Research laboratories ask us for a hand that moves like a human one and for a way to show touch sensing on something that feels like flesh.
We want a prosthetic robot hand on a bench stand and, beside it, a lifelike hand that wears an electronic skin.

1. Volume: 100 sets a year.
2. Size of the robot hand: at most 220 mm from wrist to middle fingertip, and a palm at most 110 mm wide without the thumb.
3. Mass of the robot hand with its stand: under 500 g.
4. Each finger bends 90° at the knuckle and 90° at the middle joint. The thumb swings 60° toward the fingers. An empty hand closes within 2 s.
5. Index finger, middle finger and thumb each obey their own command. The other two need only close round whatever is held.
6. The index fingertip lifts 0.3 kg.
7. A grip stays shut if the supply fails.
8. The robot hand stands free on a bench while it opens, closes and grips.
9. Visitors will handle it. A finger pushed sideways should give, not snap, and a damaged one must be replaceable with small hand tools while its drive is kept.
10. It runs from our 6 V, 3 A adapters (5.5 × 2.1 mm plug). The drives together take about 13 W at most.
11. The skin has 100 separately read touch points on 1 cm² of the lifelike index fingertip. It reports to a computer by USB, and sends each point's pulse pattern on one shared conductor to our customers' receivers.
12. The lifelike hand mounts on a breadboard with M6 holes 25 mm apart. A 5 N press on the sensing fingertip must not tip it.
13. Use is indoors and dry, at 15 to 30 °C.

We build prototypes and small series, with printers, machine tools, laser cutters and casting benches. Suppliers mould plastics and rubber, form sheet metal and wire, and assemble circuit boards.

## Design

**What 0.3 kg asks of a finger**

The load is 0.3 × 9.81 = 2.94 N. I take it 36 mm beyond the middle joint, which is 84 mm from the knuckle. A straight index finger then needs 2.94 × 84 = 247 N mm at the knuckle and 2.94 × 36 = 106 N mm at the middle joint. These moments, the palm's width and the 2 s closing time choose the drives.

**Where the drives fit**

A bought miniature linear actuator measures 36.5 × 21.5 × 15 mm. It gives 30 N rated and 45 N peak over 20 mm of stroke, with a free speed of 15 mm/s. Four lie side by side in the palm at 15.4 mm pitch. Three pull the fingers. The fourth lies the other way up and pulls the thumb round a 7 mm pulley. Ring and little finger share one tendon, which rolls over a sheave on the rod, so one can stop on an object while the other goes on.

| Choice | Alternative | Why it loses |
|---|---|---|
| Four drives in the palm | One in each finger link | The case is 21.5 × 15 mm; a long finger is 19.4 mm wide and at most 22 mm deep, which leaves no wall in front or behind |
| Four drives | Five, one a digit | Stalled together they take 5 × 0.55 A × 6 V = 16.5 W, over the 13 W allowed |
| Flexible strip with round bearing noses | Strip alone | A 14.6 × 0.6 × 7.6 mm web buckles near 9 N (4π²EI/L², E = 50 MPa); the tendon brings about 42 N |
| The same | Steel hinge pins | They pass a sideways knock straight into printed ears |
| Rows and columns in the skin | One lead a sensor | 100 leads on two 20 mm tails leave 0.4 mm each, less than the 0.7 mm gap kept between clipped contacts |

**Levers against a 20 mm stroke**

Each long finger has two 0.5 mm braided polyethylene strands, and one tendon closes both joints. Each strand passes its own ceramic eyelet in the palm and a 2.5 mm steel pin in the lower segment. With the finger straight it runs 7.1 mm from the knuckle's axis and 3.2 mm from the middle joint's.

The knuckle needs 247 / 7.1 = 35 N, plus 1.5 N for its return spring. Friction brings the rod's load to about 42 N, an estimate still to be tested. That is above the rated force and below the peak. Bringing it down to 30 N takes levers 1.4 times as long. Closing already uses 18.5 mm of stroke, so it would then use 26 mm. For now I keep the levers; the overload near straight stays open until the buyer answers (still to do, 1). Near fully shut the levers shrink, and the drive stalls under the load.

**A hinge that bends while something else carries**

A moulded polyurethane strip joins the links. Its web is 0.6 mm thick and 7.6 mm long. At 90° bending alone strains it 0.6 × 1.57 / (2 × 7.6) = 6 %. The joint brings the web's ends closer than an even arc needs, so it curves unevenly; I estimate 12 % at the most. Beside the strip, two noses of 1.8 mm radius turn in greased seats of 1.9 mm and take the tendon's thrust. Bevels of 45° on both links let the joint close 90°. A small extension spring across the back opens it again.

The thumb's strip is 28 mm wide with a 0.9 mm web. Its tendon lever is 9 mm, so 30 N gives 270 N mm.

**A hundred sensors through twenty leads**

Ten copper columns cross ten copper rows at 1 mm pitch, with pressure-conductive rubber between them. Each tail of the band then carries ten leads at 1.5 mm pitch, which fit its 20 mm width. A stiffener backs the thin column film and has a 12 mm window over the sensors, so a touch reaches the film directly. The inner films lie in a shallow bed in the skin, so they are not squeezed at rest. Two 1 mm pins align the tails on the node board, and binder clips press them onto its contacts.

**Pieces and processes**

There are 23 rigid printed shapes. At 100 sets a year, printing avoids a mould for each.

| Pieces | Material | Process | What it asks of the shape |
|---|---|---|---|
| Chassis, knuckle piece | PLA | Filament printing, upright | Tendon pull and finger thrust press the layers together |
| Finger segments, thumb | PLA | Filament printing on or parallel to the clamping face | Layers run along the digit; covers close the tendon's way |
| Covers, wrist, stand, thumb mount and clamp, cuff, core | PLA | Filament printing | One flat face each; melted-in inserts where screws are undone |
| Palm, thumb and finger pads | Polyurethane rubber | Cast cold onto the prints | Recesses for the rubber; keys in the lower segments and the thumb |
| Nine hinge strips | TPU | Injection moulding | Solid thin web, open shape; one tool makes 800 finger strips a year |
| Lifelike skin | Silicone | Cast round the core | 2 mm wall; core held behind each fingertip |
| Sensor band, row film, stiffener | PET | Laser cut, formed to the finger | Constant thickness |
| Sensing film | Carbon-filled rubber | Laser cut | Plain square |
| Return springs | Spring steel | Coiled | Open hooks that pass over pins |

Actuators, sheaves, pulley, eyelets, pins, screws, clips and plugs are bought. The two circuit boards are FR4.

**Power and leads**

Four motors stalled take 4 × 0.55 A × 6 V = 13.2 W. Each bridge is limited to 0.6 A, and the controller ends a stall within half a second. Flat cables run from the actuators round the board's edge. The supply lead comes up through stand and wrist, where the back cover's jaw grips it. The skin's lead runs down the back of the lifelike hand to a cleat on the cuff.

**Building and repairing**

1. Cast the pads; set inserts, eyelets and the thumb's pulley.
2. Fit thumb, wrist and actuators.
3. Press the fingers' strips into the chassis, thread the tendons slack, and clamp all four fingers with the knuckle piece.
4. Hold each finger straight, draw its tendon taut and clamp it in the open fingertip. Fit the tip cover, then the springs.
5. Fit board, stand, supply lead and back cover.
6. Set the skinned core in its cuff, wrap the sensor band, and pin and clip on its board.

To replace a finger, unhook the knuckle springs and its middle joint's spring, take off its tip cover, free its tendon and take off the knuckle piece. The actuators stay in place, but all four knuckles come loose.

**Check against the brief**

| Need | Verdict |
|---|---|
| 1 Volume | Met in the choice of processes; no long-lead tooling beyond the strips' moulds |
| 2 Size | Met: 196 mm long; palm 97 mm over its outermost points |
| 3 Mass | Met on an estimate of 431 g; to be weighed |
| 4 Motion | Each joint's angle met on its own: the bevels leave 2 × 45° at the fingers' joints and 2 × 30° at the thumb. Both together missed by ring and little finger, whose tips land on the palm before both their joints are fully shut (still to do, 2). Time to be tested: the rod shared by ring and little finger meets up to about 17 N of springs and friction, which slows it to 15 × (1 − 17/45) = 9.3 mm/s, and 18.1 / 9.3 = 1.9 s |
| 5 Separate commands | Met: index finger, middle finger and thumb have a drive each; the other two share the fourth |
| 6 Lift 0.3 kg | Missed over part of the travel. Straight: about 42 N, peak force only. Half shut: about 30 N, rated. Fully shut, the levers fall to 2.8 mm at the knuckle and 2 mm at the middle joint; a load square to the fingertip then asks up to 247 / 2.8 = 88 N at the knuckle, while the middle joint is straight, and 106 / 2 = 53 N at the middle joint, both over the peak (still to do, 1) |
| 7 Grip without power | To be tested; it relies on the lead screw's friction |
| 8 Stands free | Met for its own motion and for grips, whose squeeze stays inside the hand. A 0.3 kg object held 65 mm ahead of the wrist's axis tips with 2.9 × (65 − 40.5) = 71 N mm, against 4.2 × 30 = 126 N mm from the hand's weight |
| 9 Handling, repair | Sideways give to be tested; replacement met |
| 10 Supply | Met: 13.2 W for the drives; with the logic, 4 × 0.55 + 0.06 = 2.3 A of the adapter's 3 A |
| 11 Skin | Met in layout: 100 crossings on 10 × 10 mm. Telling several touches apart, the report by USB, and the pulse output with a receiver, to be tested |
| 12 Mounting | Met: two 6.6 mm holes 25 mm apart; a backward press puts 5 × 231 / 83.5 = 14 N on the bolts. The hand's push fit in its cuff is to be tested |
| 13 Environment | Met for a dry room; the joint gaps are open. PLA softens near 60 °C, well above a 30 °C room, but how far the drives warm the closed palm in steady use is to be tested |

Other trade-offs:
- Ring and little finger each get half a rod's pull.
- The joints carry no sensors; only the actuators' stroke is measured.
- An outside push of about 4.2 × 30 / 212 = 0.6 N on a straight fingertip tips the free stand. Visitors will push harder than that, so the foot has two 6.6 mm holes 75 mm apart, three steps of the breadboard. Wherever visitors handle the hand, two M6 × 16 socket screws hold the stand to a bench or breadboard. They are started by hand, and a ball-end key, leaning out past the palm, tightens them. A backward push of 20 N then puts (20 × 212 − 126) / 40.5 = 102 N on the two screws together.

**Still to do**

Neither of these is in the model that follows. Both points hold up its release.

1. Ask the buyer whether short lifts of 0.3 kg between straight and half shut are enough. If not, the index finger needs a drive of about (88 + 7 × 4.1 / 2.8) × 42 / 36.5 = 113 N, the shut knuckle's spring and friction counted, with the same stroke, and the palm's room, the mass and the supply have to be worked out again.
2. Ask too whether ring and little finger may stop on the palm short of 90° at both joints together. If not, their lengths and the palm's front have to be worked out again.

design.py (build123d, millimetres) builds the pieces and their assembly, and ends with product, the parts list, where each made piece names the folder of its shop programs. Its other words: bodies: what moves as one, the first standing still; joins: how the copies of a body hold; joints: a tree, each at 0 in the pose drawn; couples: gears, screws, belts and cables; springs: their two ends; cables: drawn only; order: each copy with the way it comes from, and how far; show: about six seconds of the product at work; beside: lies by the product; yearly: how many are made in a year; spec: the ratings, loads, sizes and flows of such a product; drives: what moves each axis; tools: tool points with their payload. Part 1 of 3:

FILE: design.py
"""Prosthetic robot hand: a tendon-driven right hand on a stand, and beside it a lifelike hand that wears the electronic skin."""
import math
from bisect import bisect
from functools import cache
from itertools import accumulate

from build123d import *


# ---------------------------------------------------------------- fingers
# A segment's origin lies on its hinge: X runs to the tip, Y across, Z to the back of the hand.
HINGE_Y = 16  # the plane of all finger hinges
FINGERS = {  # knuckle x, knuckle z, fan angle, size
    "index": (35, 127.5, 7, "long"),
    "middle": (14.5, 128.5, 0, "long"),
    "ring": (-5.5, 128, -0.5, "ring"),
    "little": (-25.5, 126, -2, "little"),
}
SIZES = {  # lower length, tip length, width at knuckle, middle joint and tip, tendon strands
    "long": (48, 47.5, 19.4, 18.6, 15, (-3.5, 3.5)),
    "ring": (40, 46.5, 19.2, 18, 14.5, (0,)),
    "little": (32, 42.5, 19.2, 18, 14.5, (0,)),
}
FINGER_FULLNESS = 3.2
FINGER_RANGE = 90
CLAMP_Z = -0.6  # the face on which ligament and back cover lie
LIGAMENT_T, LIGAMENT_TAIL = 1.5, 10.5
LIGAMENT_W = 14.6
LIGAMENT_BACK = CLAMP_Z + LIGAMENT_T
WAIST = (7.6, 0.6)  # length and thickness of the web that bends, which is strained 12 % at a right angle
RIB_AT, RIB_W, RIB_H, RIB_BITE = (5, 9), 1.4, 1, 0.08  # the ribs are a push fit in their grooves
NOTCH_GAP = 0.3  # from the hinge to each bevel
SEAT_R, NOSE_R = 1.9, 1.8  # beside the ligament, two round noses of the outer link turn in a seat, on silicone grease with PTFE, and take the tendon's thrust
LIP_Z = -9.8  # blunts the lip between bevel and pad
STOP_GAP = 0.05  # each backstop face from the hinge
FIT = 0.15  # a side, round what is laid into a print
GLUE = 0.1  # on the diameter of a pin's or eyelet's hole
TENDON_D, TENDON_HOLE = 0.5, 1.5
# A finger's tendon slides only on ceramic and steel. It leaves the palm by an eyelet, passes over a cross pin in the lower segment and wraps a lug on the tip.
# Its levers are 7.1 at the knuckle and 3.2 at the middle joint of a straight long finger, and 9 and 4.6 half shut; with their springs, the two joints shut together.
GUIDES = {  # along and above its hinge: eyelet, cross pin, lug
    "long": ((-17.5, -15), (9, -5.6), (4.5, -5.3)),
    **dict.fromkeys(("ring", "little"), ((-14, -10.5), (8.2, -4.8), (4.5, -4.8))),
}
EYELET_D, EYELET_LEN, EYELET_BORE, EYELET_R = 3, 3, 1, 2  # the last is the radius that its bore flares with
GUIDE_D, GUIDE_LEN = 2.5, 12
LUG_R, LUG_W, LUG_PLAY, LUG_POCKET = 2, 2, 0.3, 8  # with the joint shut, the lug lies in a pocket of the lower segment
WAY_ROOF, WAY_FLOOR, MOUTH_ROOF, TIP_FLOOR = -2.5, -5.3, -1.5, -4.2  # the tendon's way in the lower segment, either side of the middle joint, and in the tip
KEEL_W, KEEL_Z = 4, -7.3  # a rib that keys the lower pad
RAMP_R, RAMP_SLOPE, RAMP_W = 4, 50, 10  # the tendon rises to its clamp in two wide bends, under a hump and over a crest
HUMP, CREST = (11.5, 1.2), (19, CLAMP_Z - RAMP_R)  # their centres
CLAMP_X, CLAMP_Y, CLAMP_ROOM = 21.5, 3.25, 2.8  # two clamp screws side by side, open to the hand until the cover goes on
TIP_SCREW_X = 28.5
HORN_W, HORN_Z, HORN_END = 10, 1.4, 2.3  # the tongue that carries a spring's pin over the joint: width, underside, length beyond the pin
HIGH_PIN, LOW_PIN = (3.8, 6.3), (2.5, 3.7)  # along and above the hinge: the tongue's pin at knuckles and thumb, and at middle joints
SPRING_SPAN, FAR_PIN_Z, HOOK_ROOM = 18.5, 5, 3.5  # on to the far pin; the room behind each pin in which a hook is drawn over it
PIN_D, PIN_LEN = 1.5, 10
# Music wire with open hooks, 0.53 N/mm: 1.6 N with the joint straight and 7 N with a knuckle shut, when the hooks bear 1200 MPa, half their strength
SPRING_D, SPRING_WIRE, SPRING_COILS, SPRING_TENSION = 4.2, 0.5, 23, 0.75  # the last is its initial tension in newtons
SPRING_FREE = round((SPRING_COILS + 1) * SPRING_WIRE + 2 * (SPRING_D - 2 * SPRING_WIRE), 1)  # both lengths count inside the hooks
SPRING_LEN = round(math.hypot(SPRING_SPAN, HIGH_PIN[1] - FAR_PIN_Z) + PIN_D, 1)
SPRING_SLOT, SLOT_FLOOR = SPRING_D + 0.8, 1.4

# ---------------------------------------------------------------- screws
INSERT_HOLE, INSERT_LEN, INSERT_DEPTH = 3, 4, 5  # M2 heat-set inserts
M2_CLEAR, M2_BORE, M2_GRIP = 2.4, 4.4, 2.4  # hole, counterbore, plastic under the head
M3_INSERT_HOLE, M3_INSERT_LEN, M3_CLEAR, M3_BORE = 4, 6, 3.4, 6.4
BOSS_D, LEAD_IN = 6.6, 0.3

# ---------------------------------------------------------------- palm
SEAM_Y = HINGE_Y + CLAMP_Z  # chassis in front, back cover and knuckle piece behind
WRIST_Z, FLOOR_Z, KNUCKLE_Z = 28, 35.5, 106.5
BACK_SEAM_Z, BACK_SEAM_R = 99, 0.8  # between back cover and knuckle piece, where the cover's edge is rounded
PALM_ROWS = [  # z, left, right; front at the little side, middle, thumb side; widest line, back; fullness of the four quarters
    (26, -21, 27, -26, -26, -26, -2, 21, 2, 2, 2, 2),
    (31, -31, 31, -28, -28, -27, 3, 25, 2.3, 2.5, 2.3, 2.2),
    (36, -40, 35, -29, -29, -26, 8, 28, 2.5, 3.3, 2.7, 2.3),
    (43, -45, 39, -29, -30, -26, 11, 30, 2.7, 4, 3, 2.3),
    (53, -46, 43, -28, -31, -27, 13, 31, 2.7, 4.4, 3.2, 2.3),
    (66, -45, 46, -26, -29, -26, 14, 32, 2.7, 4.7, 3.4, 2.3),
    (80, -44, 49, -21, -23, -22, 14, 32, 2.7, 5, 3.5, 2.3),
    (92, -43, 50, -14, -12, -14, 14, 31, 2.9, 5.3, 3.5, 2.3),
    (101, -41, 51, -11, -11, -10, 14, 30, 3.1, 5.6, 3.4, 2.4),
    (110, -40, 51, -7, -7, -6, 14, 29, 3.6, 5.8, 3.3, 2.6),
    (120, -38, 51, -2, -2, -1, 14, 28, 4.2, 5.8, 3.3, 2.9),
    (131, -36, 48, 3, 3, 3, 14, 27, 4.6, 5.8, 3.3, 3.3),
]
PAD_T, CHASSIS_WALL, COVER_WALL = 2.2, 4.4, 2.2  # the chassis' wall counts from the pad's face
PAD_TOP, PAD_DROP, PAD_CORNER = 111, 0.7, 10
PAD_EDGE = [(0, PAD_TOP), (-3, 86), (-9, 56), (-11, WRIST_Z - 4)]  # y, z of the pad's edge on the thumb side
PAD_WRAP = 11  # how much further it wraps round the little finger's side
KNUCKLE_LINE = [(-46, 124.6), (-15.5, 126.3), (4.5, 128), (24.7, 128.4), (56, 124.8)]  # x, z of the palm's upper edge
FLUTE_LINE, FLUTE_R, FLUTE_DEPTH = [(12.5, 121), (9.5, 112), (7, 99), (6, 85), (6.5, 74), (8, 66)], 4, 0.7  # y, z of the shallow flute down the thumb side
KNUCKLE_LAND, LEDGE_W, LEDGE_Z = 1.6, 19, -3  # blunts that edge; on it stands a ledge for each finger's noses
FUNNEL_THROAT, FUNNEL_MOUTH, FUNNEL_AIM = 2.6, 3.8, 5  # under each eyelet; it points at the sheave with the rod so far in
MOUTH_SLOPE = 35  # the steepest that a tendon leaves its eyelet
PAD_CLEAR = (7, 42, -1.5)  # between these x the pad's hidden edge ends at this y, clear of the long fingers' eyelets
KNUCKLE_SCREWS = [(-33, 112), (-15.5, 114), (4.5, 114), (23.5, 114), (43, 112)]
COVER_SCREWS = [(-33.5, 94.5), (40, 94.5), (-26.5, 33.5), (24, 33.5)]

# ---------------------------------------------------------------- thumb
# The thumb's origin lies on its hinge: X runs out from it, Y down along it, Z to the thumb's back.
THUMB_AT, THUMB_LEAN, THUMB_SPLAY, THUMB_RANGE = (14.5, -20.5, 68.5), 8, 66, 60
THUMB_ROWS = [  # outer edge x, y; inner edge x, y; front, back, fullness
    (-3, 19.5, -3, -19.5, -13, 9.5, 4),
    (9, 19.5, 6, -19.5, -13, 9.5, 4),
    (21, 16, 13, -20, -12.5, 9.5, 3.6),
    (34, 5, 20, -22, -11, 10, 3.2),
    (46, -12, 29, -29, -9, 10, 3),
    (54, -26, 36, -37, -8, 9.5, 2.8),
    (57, -35, 41, -44, -7.5, 9, 2.7),
]
THUMB_DOME = 8
THUMB_PAD = [(24.5, -18.5, -9.3), (56, -45, 1), (36, -42, 9)]  # three points of the face that its pad lies on
PAD_KEY_AT, PAD_KEY_LEN, PAD_KEY = (26, 1.2), 18, 4  # the V rib that keys the pad into the thumb
THUMB_COVER_LEN, THUMB_LIGAMENT_W, THUMB_WAIST = 27, 28, (5.2, 0.9)
THUMB_EYELET, THUMB_GUIDE, THUMB_WAY = (-7.6, -8.5), (7.5, -8), (-5, -10.7)  # its tendon passes under the cross pin, 9 from the hinge; roof and floor of its way
THUMB_RIBS, CLAMP_FOOT = (-3.4, *RIB_AT), 4.6
THUMB_SCREWS, MOUNT_CLAMP_SCREWS = [(14, 10), (14, -11.5)], [(-7.5, 9.5), (-7.5, -9.5)]
OPENING_X, OPENING_HIGH, OPENING_R, OPENING_FLOOR, OPENING_BLEND = (-8, 48), 41, 8, -8, 1.6  # the thumb's opening in the palm
MOUNT_SCREWS, MOUNT_GRIP = [(0, 52.5), (-2, 80)], 1.8

# ---------------------------------------------------------------- actuators: PQ12 size
ACT_LEN, ACT_WIDE, ACT_THICK, ACT_ROD_SIDE = 36.5, 21.5, 15, 7.5
ACT_EYES, ACT_LUG, ACT_LUG_T, ACT_ROD, ACT_TAB = 42, 6, 4, 6, 2.4
ACT_TAIL = 2.6  # from the rear eye to the case
ACT_FRONT = ACT_TAIL + ACT_LEN
STOP_W, STOP_T, STOP_Y = 8, 4, 3.5  # the rib in front of each case that takes its pull
WASHER_D, WASHER_T = 5, 0.3
ACT_X, ACT_FLOOR, ACT_EYE_Z, ACT_LEAN = -2.75, -4, 40, 8
ACT_PITCH, ACT_STAGGER, ACT_RISE, INDEX_LEAN = 15.4, 1.6, 0.4, 2  # the index finger's leans so much more, so that each points at its finger
THUMB_EYE = 62  # from the row's foot
ACT_OUT = {"ring and little": 20, "thumb": 13, "middle": 20, "index": 20}  # how far each rod stands out with the hand open
LONG = ("index", "middle")  # their actuators lie with the rod to the palm, in line with the eyelets
BANK = Pos(ACT_X, 0, ACT_EYE_Z) * Rot(0, ACT_LEAN, 0)  # the middle of the row, leaning with the palm
CRADLE_Z, FIN_T, FIN_LEN = (48, 75), 1.1, 6  # ribs beside the row, and a fin between the two that splay
PULLEY_AT, PULLEY_D, PULLEY_ROOT, PULLEY_W, AXLE_D, AXLE_LEN = (-10.1, 4.8, 39.3), 7, 5, 2.4, 2, 10  # turns the thumb's tendon
FORK_TOP, FORK_END = 4, 1.5  # its fork above the axle, where it stops the thumb's sheave short of the pulley, and beyond the axle's blind end
PULLEY_R = (PULLEY_ROOT + TENDON_D) / 2
SHEAVE_D, SHEAVE_ROOT = 6, 4.5  # each tendon turns on a sheave, which a shoulder screw carries on the palm side of the rod's eye
SHOULDER_D, SHOULDER_LEN, SHOULDER_HEAD, SHOULDER_THREAD = 3, 5, (5, 2), 3.8
SHEAVE_R, SHEAVE_Y = (SHEAVE_ROOT + TENDON_D) / 2, -SHOULDER_LEN / 2
NUT_AF, NUT_T = 4, 1.6
THUMB_TENDON_OUT, THUMB_TENDON_WAY = (-4.8, -7, 59.5), (-0.21, 0.39, -0.9)
THUMB_SLOT_DROP = 10  # its slot in the palm's wall runs on so far toward the pulley, clear of the taut line

# ---------------------------------------------------------------- control board, in the row's frame
BOARD_Y, BOARD_T = 18.5, 1.6
BOARD_HOLES = [(-15.5, -3), (15.5, 0.2), (-31, 44), (15.5, 46)]
BOARD_SIDES, BOARD_FOOT, BOARD_TOP, BOARD_EAR = (-35, 32), 9, 50, 7
BOARD_TONGUE = (38.3, 16.4, 34)  # reaches so far toward the plug recess, between these heights
FLAT_CABLE_T, FLAT_SOCKET_Y = 0.3, 1  # the actuators' five-way cables enter their sockets so far above the board
LIGHT_AT, LIGHT_D = (4, 46), 3  # the status light and its window
SUPPLY_AT, SUPPLY_Y = (-4, 19), 1.6  # the mouth of the supply socket
PORT_X, PORT_Y, PORT_Z, PORT_WIDE, PORT_LEN = 39, 13.5, 22.5, 17, 28  # takes a micro USB plug of 10.6 x 8.5

# ---------------------------------------------------------------- wrist and stand
WRIST = Pos(3, -3, 0)  # the axis of wrist and stand
NECK_Z, NECK_D, WRIST_D, WRIST_RIM = 19, 49, 52, 1.2
DOVETAIL_ROOT, DOVETAIL_TOP, DOVETAIL_H, DOVETAIL_FRONT = 11, 15, 4.5, -14
TAB_W, TAB_H, TAB_T, WRIST_SCREW_X, WRIST_SCREW_Z = 30, 6.6, 4, 11.8, 31.4
TAB_BACK = 16
SPIGOT_D, SPIGOT_H, STAND_SCREW_R, STAND_GRIP = 16, 2.5, 17, 4
LEAD_D, LEAD_SLOT = 3, (7, 5.2)  # the slot passes the lead's plug
LEAD_AT = (-5, TAB_BACK + LEAD_SLOT[1] / 2)
JAW_W, JAW_H = 6, 4  # the back cover's jaw squeezes the lead by a fifth against the wrist's tab
SOCKET_AT, SOCKET_D, SOCKET_LEN = (-52, 112), 11, 36  # its inline socket on the bench
STAND_WIDE, STAND_SIDE, STAND_DEEP, STAND_CORNER, STAND_RIM = 97, 50, 81, 10, 4.5
STAND_BOLT_X, BOLT_SEAT_D, BOLT_SEAT_Z = 37.5, 13, 5  # two M6 screws, three steps of a 25 mm breadboard apart, hold the foot where visitors handle the hand
STAND_FLARE = [(STAND_RIM, 1, 1), (6.5, 0.7, 0.9), (9, 0.38, 0.62), (12, 0.14, 0.3), (15.5, 0.03, 0.08), (NECK_Z, 0, 0)]  # z; share of the way from neck to rim in the hollows, and on the ridges
RIDGE_ANGLE, RIDGE_SPREAD = 27, 9  # a rounded ridge runs from the neck to each corner

# ---------------------------------------------------------------- lifelike hand, in its own frame: the palm faces -y
LIFELIKE = Pos(271, -49, 0) * Rot(0, 0, -26)
SKIN_T, SKIN_FOOT, CORE_WALL = 2, 14, 3
STANDOFF_D, PEG_D, PEG_FROM = 3, 1.6, 4  # behind each fingertip a pin of the mould passes through the skin, and its peg holds the core
LIFE_PALM = [  # rows as for the jointed palm
    (0, -30, 30, -22, -22, -22, 0, 22, 2.1, 2.1, 2.1, 2.1),
    (30, -30, 30, -22, -22, -22, 0, 22, 2.1, 2.1, 2.1, 2.1),
    (52, -31, 31, -22, -22, -22, 0, 22, 2.2, 2.2, 2.2, 2.2),
    (70, -36, 36, -24, -21, -23, 0, 22, 2.3, 2.6, 2.6, 2.3),
    (90, -40, 40, -24, -16, -21, 0, 21, 2.3, 2.8, 2.8, 2.4),
    (110, -42, 43, -21, -11, -17, 0, 19, 2.3, 2.8, 2.8, 2.5),
    (128, -42, 44, -21, -13, -15, -1, 18, 2.3, 2.8, 2.8, 2.6),
    (144, -39, 45, -25, -20, -17, -4, 15, 2.3, 2.6, 2.7, 2.7),
    (156, -31, 44, -25, -23, -18, -7, 11, 2.2, 2.4, 2.6, 2.7),
    (164, -17, 41, -21, -21, -16, -8, 5, 2, 2.2, 2.3, 2.4),
    (168, -2, 34, -16, -16, -14, -9, -3, 2, 2, 2, 2),
]
LIFE_FINGERS = {  # along each finger: x, y, z, half its width, half its depth
    "index": [(30, 1, 132, 7, 7), (32, -2, 153, 9.5, 10.5), (33, -8, 175, 10, 11), (33, -17, 199, 9.8, 10.2), (32, -30, 219, 8, 8), (32, -40, 230, 7.9, 7.9), (32, -50, 241, 7, 7)],
    "middle": [(12, -1, 134, 7, 7), (12, -4, 154, 8.8, 11), (12, -11, 178, 9.2, 10), (12.5, -16, 203, 9.4, 10), (13, -26, 221, 8.4, 8.5), (13, -39, 234, 8.2, 8), (13, -55, 246, 7.6, 7.2)],
    "ring": [(-7, -4, 130, 7, 7), (-7, -7, 148, 8.4, 10), (-7.5, -13, 170, 8.8, 9.6), (-7.5, -16, 191, 9, 9.5), (-7, -23, 208, 8.2, 8.3), (-6.5, -33, 222, 8, 7.8), (-6, -44, 235, 7.4, 7)],
    "little": [(-26, -6, 120, 6, 6), (-26, -10, 138, 8.2, 9.5), (-25.5, -16, 157, 8.2, 9), (-25.5, -20, 176, 8, 8.6), (-24.5, -25, 189, 7.6, 7.8), (-24, -31, 200, 7.4, 7.4), (-23.5, -37, 210, 7, 6.6)],
}
LIFE_THUMB = [  # lower edge z, y; upper edge z, y; sides x; fullness
    (72, 6, 132, 6, 8, 32, 2.2),
    (62, -10, 137, -9, 0, 40, 2.4),
    (70, -28, 127, -24, 1, 43, 2.5),
    (88, -47, 120, -38, 11, 44, 2.4),
    (105, -64, 126, -52, 20, 43, 2.2),
    (120, -79, 138, -67, 21, 42, 2.3),
    (132, -90, 145, -81, 22, 40, 2.3),
]
THENAR_BLEND = 10
LIFE_CREASES = [  # x, z along each line of the palm
    [(-38, 119), (-24, 124), (-11, 129), (0, 134), (9, 141)],
    [(-31, 105), (-21, 111), (-12, 117), (-4, 123), (3, 130)],
    [(5, 126), (12, 134), (22, 138), (31, 140), (39, 140)],
]
CREASE_R, CREASE_DEPTH = 0.9, 0.45
NAIL_AT, NAIL_LEN, NAIL_WIDE, NAIL_DEPTH = (38, -86, 135), 13, 11, 0.6
CUFF_H, CUFF_FLOOR = 55, 3
CUFF_TOP, CUFF_FOOT = (71, 64, 4.5), (77, 72, 9.5)  # width, depth, middle behind the forearm's
CUFF_BACK = CUFF_FOOT[1] / 2 + CUFF_FOOT[2]
TOE_AT, TOE_D, TOE_T = (13, -23), 54, 6  # under the forward lean of fingers and thumb
BOLT_Y, BOLT_PITCH, BOLT_HOLE = -38, 25, 6.6  # two M6 bolts hold the toe to a bench or a 25 mm breadboard while the skin is pressed
POST_H, POST_TAPER, POST_WALL = 38, 3, 2.5  # a hollow post on the cuff's floor reaches into the core
GRIP_D, GRIP_H, GRIP_BITE = 4, 25, 0.5  # four ribs in the cuff press into the skin
PATCH_AT, PATCH_TURN, PATCH_WIDE, PATCH_T, PATCH_R = 6, 13, 20, 0.3, 7.9
PATCH_TAIL, PATCH_BEND, PATCH_FLAT = 21, 0.8, 0.5
FACE_T, WINDOW = 0.05, 12  # of the band's thickness, the film that carries the copper; over the sensors it lies bare in a window of the stiffener
SENSORS, SENSOR_PITCH = 10, 1  # rows and columns that cross on the fingertip's pad
FILM_T, ROW_T, FILM_WIDE = 0.1, 0.2, SENSORS * SENSOR_PITCH + 1  # the row film is the sensors' stiff backing
FAN_FROM, LAP_FROM, LAP_TO = 5.7, 10, 14.5  # round the band from the sensors' middle: where the rows fan out, and where they lap onto their leads
LAP_PITCH, LAP_GAP, BED_PLAY = 1.8, 0.9, 0.3  # the rows in that lap; the play round the films in their bed in the skin
CONTACT_PITCH, CONTACT_LEN, CONTACT_GAP = 1.5, 8, 0.7  # the strips under the clips, on each tail and each face of the node board
REGISTER_X, REGISTER_D, REGISTER_LEN, REGISTER_HOLE = (10.9, 28.3), 1, 4, 1.05  # two pins through board and tails keep each strip on its pad
NODE_LEN, NODE_WIDE, NODE_T, NODE_FROM = 46, 24, 0.8, 9.5
SKIN_LEAD_D, SKIN_SOCKET_X, SKIN_SOCKET_H = 2.5, 39, 4.3  # the skin's lead leaves the node board's far face
SKIN_LEAD_WAY = [((16, 8, 180), (-0.1, 0.3, -1)), ((6, 21, 130), (-0.2, 0.2, -1)), ((0, 29, 80), (0, 0.25, -1))]  # points and ways down the hand's back
CLEAT_W, CLEAT_H, CLEAT_GAP = 7, 30, 2.1  # a slotted rib on the cuff's back grips it
USB_AT, USB_GRIP, USB_SHELL = (-22, 70), (16, 8, 24), (12, 4.5, 12)  # its USB-A plug on the bench
CLIP_LEN, CLIP_BACK, CLIP_JAW, CLIP_T, CLIP_WIRE, CLIP_HANDLE, CLIP_LOOP = 19, 8, 10, 0.3, 1, 25, 5
CLIP_AT, HANDLE_ANGLES = 19.5, [(27, 27), (159, 142)]

LOW = (Align.CENTER, Align.CENTER, Align.MIN)
HIGH = (Align.CENTER, Align.CENTER, Align.MAX)
FAR = 200


# ================================================================ sculpted bodies
def even(rows, count, span):
    """Rows at even steps, on curves through the given ones that never overshoot. The first span numbers of a row are lengths."""
    steps = [max(abs(v - u) for u, v in zip(a[:span], b[:span])) for a, b in zip(rows, rows[1:])]
    rates = [[(v - u) / h for u, v in zip(a, b)] for a, b, h in zip(rows, rows[1:], steps)]
    slopes = [rates[0], *([2 * p * q / (p + q) if p * q > 0 else 0 for p, q in zip(a, b)] for a, b in zip(rates, rates[1:])), rates[-1]]
    out = []
    for i in range(count):
        s, k = i * sum(steps) / (count - 1), 0
        while k < len(steps) - 1 and s > steps[k]:
            s, k = s - steps[k], k + 1
        t, h = s / steps[k], steps[k]
        out.append([(1 + 2 * t) * (1 - t) ** 2 * a + t * (1 - t) ** 2 * h * p + t * t * (3 - 2 * t) * b + t * t * (t - 1) * h * q
                    for a, b, p, q in zip(rows[k], rows[k + 1], slopes[k], slopes[k + 1])])
    return out


def oval(quarters, count):
    """Evenly spaced points (u, v) round a unit outline, from +v toward -u. A fullness for each quarter: 2 an ellipse, 5 nearly square."""
    out = []
    for k, n in enumerate(quarters):
        turns = [(k + 1 + i / 100) * math.pi / 2 for i in range(101)]
        fine = [(math.cos(t) / (r := (abs(math.cos(t)) ** n + abs(math.sin(t)) ** n) ** (1 / n)), math.sin(t) / r) for t in turns]
        run = [0, *accumulate(math.dist(a, b) for a, b in zip(fine, fine[1:]))]
        for step in range(count // 4):
            i = bisect(run, s := run[-1] * 4 * step / count) - 1
            out.append([a + (b - a) * (s - run[i]) / (run[i + 1] - run[i]) for a, b in zip(fine[i], fine[i + 1])])
    return out


def skinned(rings):
    """The smooth solid through rings of points."""
    return Solid.make_loft([Wire([Edge.make_spline([Vector(*p) for p in ring], periodic=True, parameters=list(range(len(ring) + 1)))]) for ring in rings])


def limb(rows, dome=0, count=18):
    """A body along a line in the XY plane. Rows: one edge x, y; the other edge x, y; front z, back z, fullness. Its far end closes over dome."""
    rows = [list(r) for r in rows]
    ax, ay, bx, by, front, back, n = rows[-1]
    way, middle = Vector(ay - by, bx - ax).normalized(), ((ax + bx) / 2, (ay + by) / 2) * 2 + ((front + back) / 2,) * 2
    for angle in (20, 40, 55, 70, 83) if dome else ():
        ahead, size = dome * math.sin(math.radians(angle)), math.cos(math.radians(angle))
        shift = (way.X * ahead, way.Y * ahead) * 2 + (0, 0)
        rows.append([m + (v - m) * size + s for v, m, s in zip((ax, ay, bx, by, front, back), middle, shift)] + [2 + (n - 2) * size])
    from_flank = lambda ring: ring[4:] + ring[:4]  # a seam on the flank keeps a bent loft from turning over
    return skinned([[((ax + bx + (ax - bx) * u) / 2, (ay + by + (ay - by) * u) / 2, (front + back + (back - front) * v) / 2) for u, v in from_flank(oval([n] * 4, 24))]
                    for ax, ay, bx, by, front, back, n in even(rows, count, 6)])


def upright(rows, wall=0, count=22, steepest=3):
    """A body through level rows like PALM_ROWS; with wall, the room that lies so far inside it."""
    rows, rings = even(rows, count, 8), []
    for k, row in enumerate(rows):
        below, above = rows[max(k - 1, 0)], rows[min(k + 1, count - 1)]
        inward = [wall * min(math.hypot(1, (b - a) / (above[0] - below[0])), steepest) for a, b in zip(below, above)]
        z, left, right, little, middle, thumb, widest, back, *n = [v + d * s for v, d, s in zip(row, inward, (0, 1, -1, 1, 1, 1, 0, -1, 0, 0, 0, 0))]
        front = lambda u: middle + (thumb - little) / 2 * (w := math.sin(u * math.pi / 2) / 0.8) + (thumb + little - 2 * middle) / 2 * w * w
        rings.append([((left + right + (right - left) * u) / 2, widest + v * (back - widest if v > 0 else widest - front(u)), z) for u, v in oval(n, 32)])
    return skinned(rings)


def block(x0, x1, y0, y1, z0, z1):
    return Solid.make_box(abs(x1 - x0), abs(y1 - y0), abs(z1 - z0), Plane((min(x0, x1), min(y0, y1), min(z0, z1))))


def bar(a, b, d):
    """A round bar or hole from point a to point b."""
    a, b = Vector(a), Vector(b)
    return Solid.make_cylinder(d / 2, (b - a).length, Plane(a, z_dir=b - a))


def bore(mouth, floor, d):
    """A blind hole with a lead-in at its mouth."""
    mouth, floor = Vector(mouth), Vector(floor)
    with BuildPart() as hole:
        with BuildSketch(Plane.XZ):
            Polygon((0, 0), (d / 2 + LEAD_IN, 0), (d / 2, LEAD_IN), (d / 2, depth := (floor - mouth).length), (0, depth), align=None)
        revolve(axis=Axis.Z)
    return Plane(mouth, z_dir=floor - mouth).location * hole.part


def prism(points, half, plane=Plane.XZ, radius=0):
    """An outline on a plane, drawn out by half to both sides."""
    with BuildPart() as body:
        with BuildSketch(plane) as outline:
            Polygon(*points, align=None)
            if radius:
                fillet(outline.vertices(), radius)
        extrude(amount=half, both=True)
    return body.part


# ================================================================ what all joints share
def bevel(at, way, angle=FINGER_RANGE):
    """What the bevel and the backstop take off a link that runs from a hinge at x = at toward way."""
    edge = [(NOTCH_GAP, 0), (NOTCH_GAP + 30 * math.tan(math.radians(angle / 2)), -30), (-60, -30), (-60, 20), (STOP_GAP, 20), (STOP_GAP, 0)]
    return prism([(at + way * x, z) for x, z in edge], 40)


def across(x, z, half, d, y=0):
    return bar((x, y - half, z), (x, y + half, z), d)


def notch(at, way, angle=FINGER_RANGE, width=LIGAMENT_W):
    """The same, with the joint's bearing: the outer link keeps a round nose either side of a ligament of that width, and the inner link has their seat."""
    with BuildPart() as cut:
        add(bevel(at, way, angle))
        if way > 0:
            add(across(at, 0, 40, 2 * NOSE_R), mode=Mode.SUBTRACT)
        add(across(at, 0, width / 2 + FIT if way > 0 else 40, 2 * SEAT_R))
    return cut.part


def horn(at, way, pin):
    """The room of the tongue that reaches from a cover over the hinge at x = at."""
    edge = [(-3, HORN_Z), (STOP_GAP, HORN_Z), (pin[0] + HORN_END, HORN_Z + 0.8), (pin[0] + HORN_END, 20), (-3, 20)]
    return prism([(at + way * x, z) for x, z in edge], HORN_W / 2)


def horn_cuts(at, way, pin):
    """The fork for the spring's hook in that tongue, and the hole of its pin."""
    fork = block(at + way * (LOW_PIN[0] - HOOK_ROOM), at + way * 8, -SPRING_SLOT / 2, SPRING_SLOT / 2, -1, 20)
    return [fork, across(at + way * pin[0], pin[1], HORN_W / 2 + 0.3, PIN_D + GLUE)]


def far_pin(pin):
    return pin[0] + SPRING_SPAN, FAR_PIN_Z


def spring_room(way, pin):
    """In the cover across the hinge: the slot for the tongue, the spring's slot, which is open to the back, and the groove that takes its far pin from below"""
    x, z = far_pin(pin)
    slot = [(0, -1), (0, 20), (x + HOOK_ROOM, 20), (x + HOOK_ROOM, SLOT_FLOOR), (LIGAMENT_TAIL + FIT, SLOT_FLOOR), (LIGAMENT_TAIL + FIT, -1)]
    with BuildPart() as groove:
        with BuildSketch(Plane.XZ):
            with Locations((way * x, 0)):
                SlotCenterToCenter(2 * z, PIN_D + GLUE, rotation=90)
        extrude(amount=PIN_LEN / 2 + FIT, both=True)
    tongue = block(-way, way * (pin[0] + HORN_END + 0.4), -HORN_W / 2 - 0.4, HORN_W / 2 + 0.4, -1, 20)
    return [tongue, prism([(way * u, v) for u, v in slot], SPRING_SLOT / 2), groove.part]


def ligament_room(x0, x1, width):
    return block(x0 - FIT, x1 + FIT, -width / 2 - FIT, width / 2 + FIT, -2, LIGAMENT_BACK)


def rib_grooves(places, width):
    half = (RIB_W - RIB_BITE) / 2
    return [block(x - half, x + half, -width / 2 - FIT, width / 2 + FIT, CLAMP_Z - RIB_H - FIT, 0) for x in places]


def rib_span(width):
    return width - 2.5


def insert_holes(places):
    return [bore((x, y, CLAMP_Z), (x, y, CLAMP_Z - INSERT_DEPTH), INSERT_HOLE) for x, y in places]


def screw_holes(places):
    """Through a cover: clearance and counterbore, with the head above the ligament."""
    return [cut for x, y in places for cut in (bar((x, y, -2), (x, y, 30), M2_CLEAR), bar((x, y, CLAMP_Z + M2_GRIP), (x, y, 30), M2_BORE))]


def bend(x, z, radius, side=1):
    """A tendon's bend on a guide of that radius: on its back (side 1) or on its palm side (-1)."""
    return x, z, side * (radius + TENDON_D / 2)


def eyelet_bend(x, z, side):
    return bend(x, z - side * (EYELET_BORE / 2 + EYELET_R), EYELET_R, side)


def taut(inner, outer, shut=0):
    """A taut line between two bends, the outer one on a link that has shut so far: its slope, and its length with both arcs."""
    (x0, z0, r0), (x, z, r1), turn = inner, outer, math.radians(shut)
    dx, dz = x * math.cos(turn) + z * math.sin(turn) - x0, z * math.cos(turn) - x * math.sin(turn) - z0
    slope = math.atan2(dz, dx) + math.asin((r1 - r0) / math.hypot(dx, dz))
    return slope, math.sqrt(dx * dx + dz * dz - (r1 - r0) ** 2) + (r1 - r0) * slope + r1 * turn


def stroke(inner, outer, angle=FINGER_RANGE):
    """The tendon that a joint gives up as it shuts."""
    return taut(inner, outer)[1] - taut(inner, outer, angle)[1]


def tendon_run(outline, y, width=TENDON_HOLE):
    return prism(outline, width / 2, Plane.XZ.offset(-y))


def guide_hole(x, z, flank=-1):
    """Blind, from one flank, for a cross pin."""
    return bar((x, flank * 40, z), (x, -flank * GUIDE_LEN / 2, z), GUIDE_D + GLUE)


def eyelet_hole(x, z, y):
    """Down from the bevel to the shoulder that an eyelet is glued on."""
    return bar((x - EYELET_LEN / 2 - GLUE, y, z), (0, y, z), EYELET_D + GLUE)


def clamp_screws():
    return [(CLAMP_X, way * CLAMP_Y) for way in (-1, 1)]


def tendon_anchor(strands, roof, floor):
    """In a last link: the tendon's ways, the ramp that it rises on, and the clamp screws' inserts."""
    (x, z), slope = CREST, math.radians(RAMP_SLOPE)
    top = x - RAMP_R * math.sin(slope), z + RAMP_R * math.cos(slope)
    with BuildPart() as ramp:
        with BuildSketch(Plane.XZ):
            Polygon((0, roof), (0, floor), (top[0] - (top[1] - floor) / math.tan(slope), floor), top, CREST, (x, 1), (HUMP[0], 1), (HUMP[0], roof), align=None)
            with Locations(HUMP, CREST):
                Circle(RAMP_R, mode=Mode.SUBTRACT)
            with Locations((0, roof)):  # the hump begins behind the last rib
                Rectangle(RIB_AT[1] + (RIB_W - RIB_BITE) / 2, TENDON_HOLE, align=(Align.MIN, Align.MAX))
        extrude(amount=RAMP_W / 2, both=True)
    ways = [ramp.part & block(0, FAR, y - TENDON_HOLE / 2, y + TENDON_HOLE / 2, -FAR, FAR) for y in strands]
    return [*ways, ramp.part & block(HUMP[0], FAR, -FAR, FAR, -FAR, FAR), *insert_holes(clamp_screws())]


def clamp_room():
    """In its cover: room for the tendon and the two clamp screws' heads, under the spring's slot."""
    return block(LIGAMENT_TAIL, CLAMP_X + CLAMP_ROOM, -CLAMP_Y - CLAMP_ROOM, CLAMP_Y + CLAMP_ROOM, -1, SLOT_FLOOR + 0.3)


# ================================================================ fingers
def finger_plane(finger, along=0):
    x, z, fan, _ = FINGERS[finger]
    way = Vector(math.sin(math.radians(fan)), 0, math.cos(math.radians(fan)))
    return Plane(Vector(x, HINGE_Y, z) + way * along, x_dir=way, z_dir=(0, 1, 0))


def lower_screws(size):
    """One screw between two strands, or two beside a single one"""
    length, *_, strands = SIZES[size]
    return [(length / 2, y) for y in ((0,) if len(strands) == 2 else (-4, 4))]


def finger_rows(rows):
    return [(x, wide / 2, x, -wide / 2, front, back, FINGER_FULLNESS) for x, wide, front, back in rows]


@cache
def lower_skin(size):
    length, _, root, joint, *_ = SIZES[size]
    return limb(finger_rows([(-7, root, -10, 11), (length / 2, (root + joint) / 2, -11.5, 10.5), (length + 7, joint, -9.8, 9.8)]), count=7)


@cache
def tip_skin(size):
    _, length, _, joint, tip, _ = SIZES[size]
    return limb(finger_rows([(-2, joint, -10.5, 10), (13, joint - 0.6, -11.2, 9.5), (length / 2, joint - 2, -9.6, 8.4), (length - 14, tip + 0.8, -9.6, 7), (length - 8, tip, -8.8, 5.6)]), 8, 20)


def finger_bends(size):
    """A tendon's bends: in the eyelet and on the cross pin, from the knuckle; on the cross pin and on the lug, from the middle joint."""
    eyelet, (x, z), lug = GUIDES[size]
    return (eyelet_bend(*eyelet, -1), bend(x, z, GUIDE_D / 2)), (bend(x - SIZES[size][0], z, GUIDE_D / 2), bend(*lug, LUG_R))


def lower_way(size, y):
    """A tendon's way through a lower segment: a mouth in which it swings round the cross pin, a tunnel, and the lug's pocket, whose floor stands square to the bevel."""
    length, (_, (x, _), lug) = SIZES[size][0], GUIDES[size]
    way = [(0, WAY_ROOF), (0, LIP_Z), (NOTCH_GAP - LIP_Z + 0.3, LIP_Z), (x, WAY_FLOOR), (length, WAY_FLOOR), (length, MOUTH_ROOF),
           (length - LIGAMENT_TAIL, MOUTH_ROOF), (length - 2 * LIGAMENT_TAIL, WAY_ROOF)]
    deep = (math.hypot(*lug) + LUG_R + LUG_PLAY) * math.sqrt(2)
    pocket = [(length, MOUTH_ROOF), (length - LUG_POCKET, MOUTH_ROOF), (length - LUG_POCKET, LUG_POCKET - deep), (length, -deep)]
    return [tendon_run(way, y), tendon_run(pocket, y, LUG_W + 2 * LUG_PLAY)]


def lower_pad_room(size):
    length = SIZES[size][0]
    return prism([(9, -40), (11.2, -6.3), (length - 11.2, -6.3), (length - 9, -40)], 30, radius=3.5) - block(0, length, -KEEL_W / 2, KEEL_W / 2, KEEL_Z, 0)


def tip_pad_room(size):
    length = SIZES[size][1]
    return prism([(9, -40), (11.5, -6.3), (TIP_SCREW_X + 2.5, -6.2), (length + 2, -2.2), (length + 30, -2.2), (length + 30, -40)], 30, radius=4)


@cache
def make_finger_lower(size):
    length, *_, strands = SIZES[size]
    with BuildPart() as lower:
        add(lower_skin(size))
        split(bisect_by=Plane.XY.offset(CLAMP_Z), keep=Keep.BOTTOM)
        add([notch(0, 1), notch(length, -1), lower_pad_room(size)], mode=Mode.SUBTRACT)
        split(bisect_by=Plane.XY.offset(LIP_Z), keep=Keep.TOP)
        add(rib_grooves([*RIB_AT, *(length - x for x in RIB_AT)], rib_span(LIGAMENT_W)), mode=Mode.SUBTRACT)
        for y in strands:
            add(lower_way(size, y), mode=Mode.SUBTRACT)
        add([guide_hole(*GUIDES[size][1]), *insert_holes(lower_screws(size))], mode=Mode.SUBTRACT)
    return lower.part


@cache
def make_finger_lower_cover(size):
    length = SIZES[size][0]
    with BuildPart() as cover:
        add(lower_skin(size))
        split(bisect_by=Plane.XY.offset(CLAMP_Z), keep=Keep.TOP)
        for at, way, pin in ((0, -1, HIGH_PIN), (length, 1, LOW_PIN)):
            add(notch(at, -way) - horn(at, way, pin), mode=Mode.SUBTRACT)
            add([*horn_cuts(at, way, pin), ligament_room(at - LIGAMENT_TAIL, at + LIGAMENT_TAIL, LIGAMENT_W)], mode=Mode.SUBTRACT)
        add(screw_holes(lower_screws(size)), mode=Mode.SUBTRACT)
    return cover.part


@cache
def make_finger_lower_pad(size):
    with BuildPart() as pad:
        add(lower_skin(size))
        add(lower_pad_room(size), mode=Mode.INTERSECT)
        add([bevel(0, 1), bevel(SIZES[size][0], -1)], mode=Mode.SUBTRACT)
    return pad.part


@cache
def make_finger_tip(size):
    with BuildPart() as tip:
        add(tip_skin(size))
        split(bisect_by=Plane.XY.offset(CLAMP_Z), keep=Keep.BOTTOM)
        add([notch(0, 1), tip_pad_room(size)], mode=Mode.SUBTRACT)
        split(bisect_by=Plane.XY.offset(LIP_Z), keep=Keep.TOP)
        add(rib_grooves(RIB_AT, rib_span(LIGAMENT_W)), mode=Mode.SUBTRACT)
        add(tendon_anchor(SIZES[size][5], MOUTH_ROOF, TIP_FLOOR), mode=Mode.SUBTRACT)
        add([across(*GUIDES[size][2], LUG_W / 2, 2 * LUG_R, y) for y in SIZES[size][5]])
        add(insert_holes([(TIP_SCREW_X, 0)]), mode=Mode.SUBTRACT)
    return tip.part


@cache
def make_finger_tip_cover(size):
    with BuildPart() as cover:
        add(tip_skin(size))
        split(bisect_by=Plane.XY.offset(CLAMP_Z), keep=Keep.TOP)
        add([notch(0, 1), ligament_room(0, LIGAMENT_TAIL, LIGAMENT_W)], mode=Mode.SUBTRACT)
        add([*spring_room(1, LOW_PIN), clamp_room()], mode=Mode.SUBTRACT)
        add(screw_holes([(TIP_SCREW_X, 0)]), mode=Mode.SUBTRACT)
    return cover.part


@cache
def make_finger_tip_pad(size):
    with BuildPart() as pad:
        add(tip_skin(size))
        add(tip_pad_room(size), mode=Mode.INTERSECT)
        add(bevel(0, 1), mode=Mode.SUBTRACT)
    return pad.part


def ligament(width, waist, ribs, notches=()):
    """A polyurethane hinge strip, thinned to a web at the joint, with cross ribs that key it into two links. Moulded, not printed"""
    span, web = waist
    with BuildPart() as strip:
        with BuildSketch(Plane.XY.offset(CLAMP_Z)):
            RectangleRounded(2 * LIGAMENT_TAIL, width, 0.5)
        extrude(amount=LIGAMENT_T)
        with BuildSketch(Plane.XZ):
            with Locations((0, LIGAMENT_BACK - web - LIGAMENT_T)):
                RectangleRounded(span, 2 * LIGAMENT_T, 0.5)
        extrude(amount=width, both=True, mode=Mode.SUBTRACT)
        for cut in notches:
            add(cut, mode=Mode.SUBTRACT)
        with Locations(*[(x, 0, CLAMP_Z) for x in ribs]):
            Box(RIB_W, rib_span(width), RIB_H, align=HIGH)
    return strip.part


@cache
def make_finger_ligament():
    return ligament(LIGAMENT_W, WAIST, [way * x for way in (-1, 1) for x in RIB_AT])


# ================================================================ thumb
THUMB = Pos(THUMB_AT) * Rot(-THUMB_LEAN, 0, 0) * Rot(0, 0, THUMB_SPLAY) * Plane((0, 0, 0), x_dir=(0, -1, 0), z_dir=(1, 0, 0)).location
OPENING_WAY = (0, -math.cos(math.radians(THUMB_LEAN)), math.sin(math.radians(THUMB_LEAN)))


@cache
def thumb_skin():
    return limb(THUMB_ROWS, THUMB_DOME, 36)


def thumb_pad_plane():
    a, b, c = map(Vector, THUMB_PAD)
    return Plane(a, x_dir=b - a, z_dir=(b - a).cross(c - a))


def thumb_pad_room():
    seat = thumb_pad_plane()
    with BuildPart() as room:
        add(prism([(0, 0), (70, 0), (70, 35), (-8, 35)], 40, Plane(seat.origin, x_dir=seat.x_dir, z_dir=-seat.y_dir), 2.5))
        with Locations(Plane(seat.from_local_coords(PAD_KEY_AT), x_dir=seat.z_dir.cross(Vector(0, 0, 1)), z_dir=(0, 0, 1))):
            Box(PAD_KEY_LEN, PAD_KEY, PAD_KEY)
    return room.part


def thumb_cover_room(grow=0):
    end = THUMB_COVER_LEN + grow
    return prism([(-10, -40), (end - 12, -40), (end, -9), (end, 40), (-10, 40)], 15, Plane.XY.offset(CLAMP_Z + 15))


@cache
def make_thumb():
    with BuildPart() as thumb:
        add(thumb_skin())
        add([notch(0, 1, THUMB_RANGE, THUMB_LIGAMENT_W), thumb_cover_room(FIT), thumb_pad_room()], mode=Mode.SUBTRACT)
        add(rib_grooves(RIB_AT, rib_span(THUMB_LIGAMENT_W)), mode=Mode.SUBTRACT)
        add([*tendon_anchor([0], *THUMB_WAY), guide_hole(*THUMB_GUIDE, 1), *insert_holes(THUMB_SCREWS)], mode=Mode.SUBTRACT)
    return thumb.part


@cache
def make_thumb_cover():
    """Shuts the ligament's ribs into the thumb, and holds its spring's far pin"""
    with BuildPart() as cover:
        add(thumb_skin())
        add(thumb_cover_room(), mode=Mode.INTERSECT)
        add([notch(0, 1, THUMB_RANGE, THUMB_LIGAMENT_W), ligament_room(0, LIGAMENT_TAIL, THUMB_LIGAMENT_W)], mode=Mode.SUBTRACT)
        add([*spring_room(1, HIGH_PIN), clamp_room()], mode=Mode.SUBTRACT)
        add(screw_holes(THUMB_SCREWS), mode=Mode.SUBTRACT)
    return cover.part


@cache
def make_thumb_pad():
    with BuildPart() as pad:
        add(thumb_skin())
        add(thumb_pad_room(), mode=Mode.INTERSECT)
    return pad.part


def clamp_feet(grow=0):
    """Under the thumb clamp's screws: they reach through notches in the ligament and bear on the mount."""
    with BuildPart() as feet:
        with BuildSketch():
            with Locations(*[(x - 3, y) for x, y in MOUNT_CLAMP_SCREWS]):
                SlotCenterToCenter(6, CLAMP_FOOT + 2 * grow)
        extrude(amount=3, both=True)
    return feet.solids()


@cache
def make_thumb_ligament():
    return ligament(THUMB_LIGAMENT_W, THUMB_WAIST, THUMB_RIBS, clamp_feet(FIT))


@cache
def opening(grow=0):
    """The pocket in the palm that takes the thumb's mount and root."""
    x0, x1 = OPENING_X
    with BuildPart() as pocket:
        with BuildSketch(Plane(((x0 + x1) / 2, *THUMB_AT[1:]), x_dir=(1, 0, 0), z_dir=OPENING_WAY)):
            RectangleRounded(x1 - x0 + 2 * grow, OPENING_HIGH + 2 * grow, OPENING_R + grow)
        extrude(amount=25, both=True)
        split(bisect_by=Plane.XZ.offset(-OPENING_FLOOR), keep=Keep.TOP)
        split(bisect_by=Plane(THUMB).offset(THUMB_ROWS[0][5] + 0.9 + grow), keep=Keep.BOTTOM)
    return pocket.part


def mount_clamp_room(grow=0):
    return block(-LIGAMENT_TAIL - 1.7 - grow, 10, -40, 40, CLAMP_Z, 30)


def mount_tendon_way():
    """The thumb's tendon, in one wide bend from the eyelet in the mount's bevel to its back."""
    start = Plane(THUMB).from_local_coords((THUMB_EYELET[0] - EYELET_LEN / 2 + 0.1, 0, THUMB_EYELET[1]))
    return Edge.make_spline([start, Vector(THUMB_TENDON_OUT)], tangents=[-Plane(THUMB).x_dir, THUMB_TENDON_WAY])


@cache
def make_thumb_mount():
    with BuildPart() as mount:
        add(palm_skin())
        add(opening(-FIT), mode=Mode.INTERSECT)
        add([THUMB * notch(0, -1, THUMB_RANGE), THUMB * mount_clamp_room(FIT)], mode=Mode.SUBTRACT)
        add([THUMB * cut for cut in rib_grooves(THUMB_RIBS[:1], rib_span(THUMB_LIGAMENT_W)) + insert_holes(MOUNT_CLAMP_SCREWS)], mode=Mode.SUBTRACT)
        add([bore((x, OPENING_FLOOR, z), (x, OPENING_FLOOR - INSERT_DEPTH, z), INSERT_HOLE) for x, z in MOUNT_SCREWS], mode=Mode.SUBTRACT)
        way = mount_tendon_way()
        with BuildSketch(Plane(way @ 0, z_dir=way % 0)):
            Circle(TENDON_HOLE / 2 + 0.4)
        sweep(path=way, mode=Mode.SUBTRACT)
        add(THUMB * eyelet_hole(*THUMB_EYELET, 0), mode=Mode.SUBTRACT)
    return mount.part


@cache
def make_thumb_clamp():
    """Shuts the ligament's rib into the mount, and is the thumb's backstop"""
    with BuildPart() as clamp:
        with BuildSketch(Plane.YZ.offset(-LIGAMENT_TAIL - 1.7)):
            RectangleRounded(THUMB_LIGAMENT_W + 5, 2 * THUMB_ROWS[0][5], 4)
        extrude(amount=20)
        split(bisect_by=Plane.XY.offset(CLAMP_Z), keep=Keep.TOP)
        split(bisect_by=Plane(THUMB.inverse() * Plane.XZ.offset(0.3 - OPENING_FLOOR).location), keep=Keep.TOP)
        add(notch(0, -1, THUMB_RANGE) - horn(0, 1, HIGH_PIN), mode=Mode.SUBTRACT)
        add([*horn_cuts(0, 1, HIGH_PIN), ligament_room(-LIGAMENT_TAIL, 2, THUMB_LIGAMENT_W) - clamp_feet()], mode=Mode.SUBTRACT)
        add(screw_holes(MOUNT_CLAMP_SCREWS), mode=Mode.SUBTRACT)
    return clamp.part

# ================================================================ actuators
def actuator_place(name):
    """Origin in the rear eye, Z along the rod, Y to the back of the hand. The thumb's actuator hangs the other way up."""
    slot = list(ACT_OUT).index(name) - (len(ACT_OUT) - 1) / 2
    rod_y = ACT_FLOOR + (ACT_ROD_SIDE if name in LONG else ACT_WIDE - ACT_ROD_SIDE)
    place = BANK * Pos(slot * ACT_PITCH, rod_y, slot * ACT_STAGGER + ACT_RISE)
    return place * Pos(0, 0, THUMB_EYE) * Rot(0, 180, 0) if name == "thumb" else place * Rot(0, INDEX_LEAN if name == "index" else 0, 0)


def case_place(name):
    return actuator_place(name) * Rot(0, 0, 180 if name in LONG else 0)


def on(place, *point):
    return (place * Pos(*point)).position


@cache
def make_actuator_case():
    with BuildPart() as case:
        with BuildSketch(Plane.XY.offset(ACT_TAIL)):
            with Locations((0, ACT_ROD_SIDE - ACT_WIDE / 2)):
                RectangleRounded(ACT_THICK, ACT_WIDE, 2.5)
        extrude(amount=ACT_LEN)
        with BuildSketch(Plane.XZ):
            with Locations((0, 1)):
                SlotOverall(ACT_LUG + 2, ACT_LUG, rotation=90)
            with Locations((0, 2.5)):
                Rectangle(ACT_LUG, 5)
            Circle(1.55, mode=Mode.SUBTRACT)
        extrude(amount=ACT_LUG_T / 2, both=True)
        with Locations((0, 0, ACT_TAIL + 2)):
            Box(ACT_ROD + 0.1, ACT_ROD + 0.1, ACT_LEN, align=LOW, mode=Mode.SUBTRACT)
    return case.part


@cache
def make_actuator_rod():
    """Origin in its eye."""
    with BuildPart() as rod:
        with Locations((0, 0, -3.2)):
            Box(ACT_ROD, ACT_ROD, ACT_LEN - 4, align=HIGH)
        with BuildSketch(Plane.XZ):
            Circle(ACT_ROD / 2)
            with Locations((0, -2)):
                Rectangle(ACT_ROD, 4)
            Circle(SHOULDER_D / 2 + 0.02, mode=Mode.SUBTRACT)
        extrude(amount=ACT_TAB / 2, both=True)
    return rod.part


def rod_place(name):
    return actuator_place(name) * Pos(0, 0, ACT_EYES + ACT_OUT[name])


def sheave_place(name):
    return rod_place(name) * facing_back(0, SHEAVE_Y, 0)


def facing_back(x, y, z):
    return Pos(x, y, z) * Rot(-90, 0, 0)


def tendon_ways():
    """Through the knuckle block, for each strand: finger, its place across the finger, actuator, side of the sheave, and its eyelet's place."""
    ways = []
    for finger, (*_, size) in FINGERS.items():
        x, z = GUIDES[size][0]
        for y in SIZES[size][5]:
            side = math.copysign(1, y) if y else 1 if finger == "ring" else -1
            ways.append((finger, y, finger if finger in ACT_OUT else "ring and little", side, finger_plane(finger).location * Pos(x, y, z) * Rot(0, 90, 0)))
    return ways


def knuckle_way(finger, y, name, side, eyelet):
    """A funnel over the sheave, the eyelet's hole, and a groove in the bevel toward the finger."""
    (x, z), throat = GUIDES[FINGERS[finger][3]][0], Plane(eyelet).offset(0.1 - EYELET_LEN / 2)
    aim = on(rod_place(name), side * SHEAVE_R, SHEAVE_Y, -FUNNEL_AIM) - eyelet.position
    slant = aim * ((KNUCKLE_Z - 3.5 - eyelet.position.Z) / aim.Z)
    with BuildPart() as funnel:
        for plane, d in ((throat, FUNNEL_THROAT), (Plane(eyelet.position + slant, x_dir=throat.x_dir), FUNNEL_MOUTH + abs(slant.X) / 2)):
            with BuildSketch(plane):
                Circle(d / 2)
        loft()
    top = z + EYELET_D / 2
    groove = [(x + EYELET_LEN / 2, z), (0, z), (0, top - (x + EYELET_LEN / 2) * math.tan(math.radians(MOUTH_SLOPE))), (x + EYELET_LEN / 2, top)]
    return [funnel.part, *(finger_plane(finger).location * cut for cut in (eyelet_hole(x, z, y), tendon_run(groove, y)))]


def pulley_place():
    """Z along its axle, square to both runs of the thumb's tendon; X toward the actuator, Y to the palm."""
    up = on(BANK, 0, 0, 1) - BANK.position
    return Plane(PULLEY_AT, x_dir=up, z_dir=Vector(THUMB_TENDON_WAY).cross(up)).location


@cache
def make_pulley(d, root_d, axle_d):
    with BuildPart() as pulley:
        with BuildSketch(Plane.XZ):
            bore_r, rim, root, half = axle_d / 2 + 0.03, d / 2, root_d / 2, PULLEY_W / 2
            side = [(bore_r, half), (rim, half), (rim, half - 0.4), (root, TENDON_D / 2)]
            Polygon(*side, *[(r, -z) for r, z in reversed(side)], align=None)
        revolve(axis=Axis.Z)
    return pulley.part


def pulley_room():
    """The fork's gap, which takes the pulley from the back, and the blind hole that takes its axle from the thumb's side."""
    with BuildPart() as room:
        with BuildSketch():
            SlotCenterPoint((4, 0), (8, 0), PULLEY_D + 0.8)
        extrude(amount=PULLEY_W / 2 + 0.3, both=True)
        add(bore((0, 0, AXLE_LEN / 2), (0, 0, -AXLE_LEN / 2 - FIT), AXLE_D + GLUE))
        add(block(0, 8, -8, 8, -PULLEY_W / 2 - 0.3, PULLEY_W / 2 + 0.3))
        add(block(-PULLEY_D / 2 - 0.4, 0, -8, 0, -PULLEY_W / 2 - 0.3, PULLEY_W / 2 + 0.3))
    return pulley_place() * room.part


# ================================================================ palm
@cache
def palm_skin(wall=0):
    return upright(PALM_ROWS, wall)


@cache
def palm_form():
    """The palm with the thumb's opening, whose rim is rounded."""
    with BuildPart() as form:
        add(palm_skin())
        add(opening(), mode=Mode.SUBTRACT)
        fillet(form.edges(Select.NEW), OPENING_BLEND)
    return form.part


@cache
def knuckle_bevel():
    """All above the palm's upper edge, and the 45 degree slope in front of it that lets the fingers close."""
    side = [(SEAM_Y + 20, -NOTCH_GAP - KNUCKLE_LAND), (HINGE_Y - KNUCKLE_LAND, -NOTCH_GAP - KNUCKLE_LAND), (HINGE_Y - 40, -NOTCH_GAP - 40), (HINGE_Y - 40, 20), (SEAM_Y + 20, 20)]
    return Solid.make_loft([Wire.make_polygon([(x, y, z + up) for y, up in side]) for x, z in KNUCKLE_LINE], ruled=True)


def ledge_blanks():
    """On the palm's upper edge, the blocks that the lower half of each finger's seat is cut in."""
    return [finger_plane(finger).location * block(2 * LEDGE_Z, 0, -LEDGE_W / 2, LEDGE_W / 2, LEDGE_Z, CLAMP_Z) for finger in FINGERS]


@cache
def under_pad():
    """The palm less the pad's thickness."""
    return palm_skin(PAD_T) - Pos(0, 0, -PAD_T * math.sqrt(2)) * knuckle_bevel()


@cache
def palm_pad_zone():
    """The part of the palm that the pad covers."""
    with BuildPart() as zone:
        with BuildSketch(Plane.YZ.offset(55)):
            with BuildLine():
                y = PAD_EDGE[0][0]
                rim = Spline((y, PAD_TOP - PAD_CORNER), *PAD_EDGE[1:], tangents=[(0, -1), (-0.1, -1)])
                corner = CenterArc((y - PAD_CORNER, PAD_TOP - PAD_CORNER), PAD_CORNER, 0, 90)
                Polyline(corner @ 1, (-60, PAD_TOP), (-60, PAD_EDGE[-1][1]), rim @ 1)
            make_face()
        extrude(amount=110, dir=Vector(-100, PAD_WRAP, 0).normalized())
        # On the knuckles' slope its edge stands square to the slope
        top = PAD_TOP - PAD_DROP
        edge = [(x, HINGE_Y + NOTCH_GAP - z + top) for x, z in KNUCKLE_LINE]
        add(Solid.make_loft([Wire.make_polygon([(x, y - 4, top + 4), (x, y + 25, top - 25), (x, y + 25, top + 4)]) for x, y in edge], ruled=True), mode=Mode.SUBTRACT)
        add(block(*PAD_CLEAR, FAR, KNUCKLE_Z - 2, FAR), mode=Mode.SUBTRACT)
    return zone.part


def above_wrist():
    return block(-FAR, FAR, -FAR, FAR, WRIST_Z, FAR)


@cache
def make_palm_pad():
    with BuildPart() as pad:
        add(palm_form())
        add(palm_pad_zone() & above_wrist(), mode=Mode.INTERSECT)
        add(under_pad(), mode=Mode.SUBTRACT)
        add(knuckle_bevel(), mode=Mode.SUBTRACT)
    return pad.part


def dovetail(grow=0):
    root, top = DOVETAIL_ROOT / 2 + grow, DOVETAIL_TOP / 2 + grow
    outline = [(-root, WRIST_Z - 1), (root, WRIST_Z - 1), (root, WRIST_Z + 0.6), (top, WRIST_Z + DOVETAIL_H - 0.6), (top, WRIST_Z + DOVETAIL_H + grow),
               (-top, WRIST_Z + DOVETAIL_H + grow), (-top, WRIST_Z + DOVETAIL_H - 0.6), (-root, WRIST_Z + 0.6)]
    tail = prism(outline, (TAB_BACK - DOVETAIL_FRONT) / 2 + grow, Plane.XZ.offset(-(TAB_BACK + DOVETAIL_FRONT) / 2))
    return [tail, block(-TAB_W / 2 - grow, TAB_W / 2 + grow, TAB_BACK - TAB_T, TAB_BACK + 4 * bool(grow), WRIST_Z - 1, WRIST_Z + TAB_H + grow)]


def port_recess():
    """The recess in the thumb side for the plugs."""
    with BuildPart() as recess:
        with BuildSketch(Plane.YZ.offset(PORT_X)):
            with Locations((PORT_Y, PORT_Z)):
                RectangleRounded(PORT_WIDE, PORT_LEN, 2.5)
        extrude(amount=20)
    return BANK * recess.part


def opening_lip():
    """Blunts the upper lip of the thumb's opening, under the pad."""
    return opening(2.5) & block(OPENING_X[0] + OPENING_R, THUMB_AT[0] + 6, -30, OPENING_FLOOR - 3, THUMB_AT[2] + 15, PAD_TOP)


def side_flute():
    return crease(palm_skin(), [((70, y, z), (-1, 0, 0)) for y, z in even(FLUTE_LINE, 9, 2)], FLUTE_R, FLUTE_DEPTH)


def backward(x, z, y0, y1, d):
    return bar((x, y0, z), (x, y1, z), d)


def cover_bosses(y0, y1):
    """Round the back cover's screws; a web ties each of the upper two to the side wall."""
    webs = [block(x, math.copysign(FAR, x), y0, y1, z - BOSS_D / 2, z + BOSS_D / 2) for x, z in COVER_SCREWS[:2]]
    return [backward(x, z, y0, y1, BOSS_D) for x, z in COVER_SCREWS] + webs
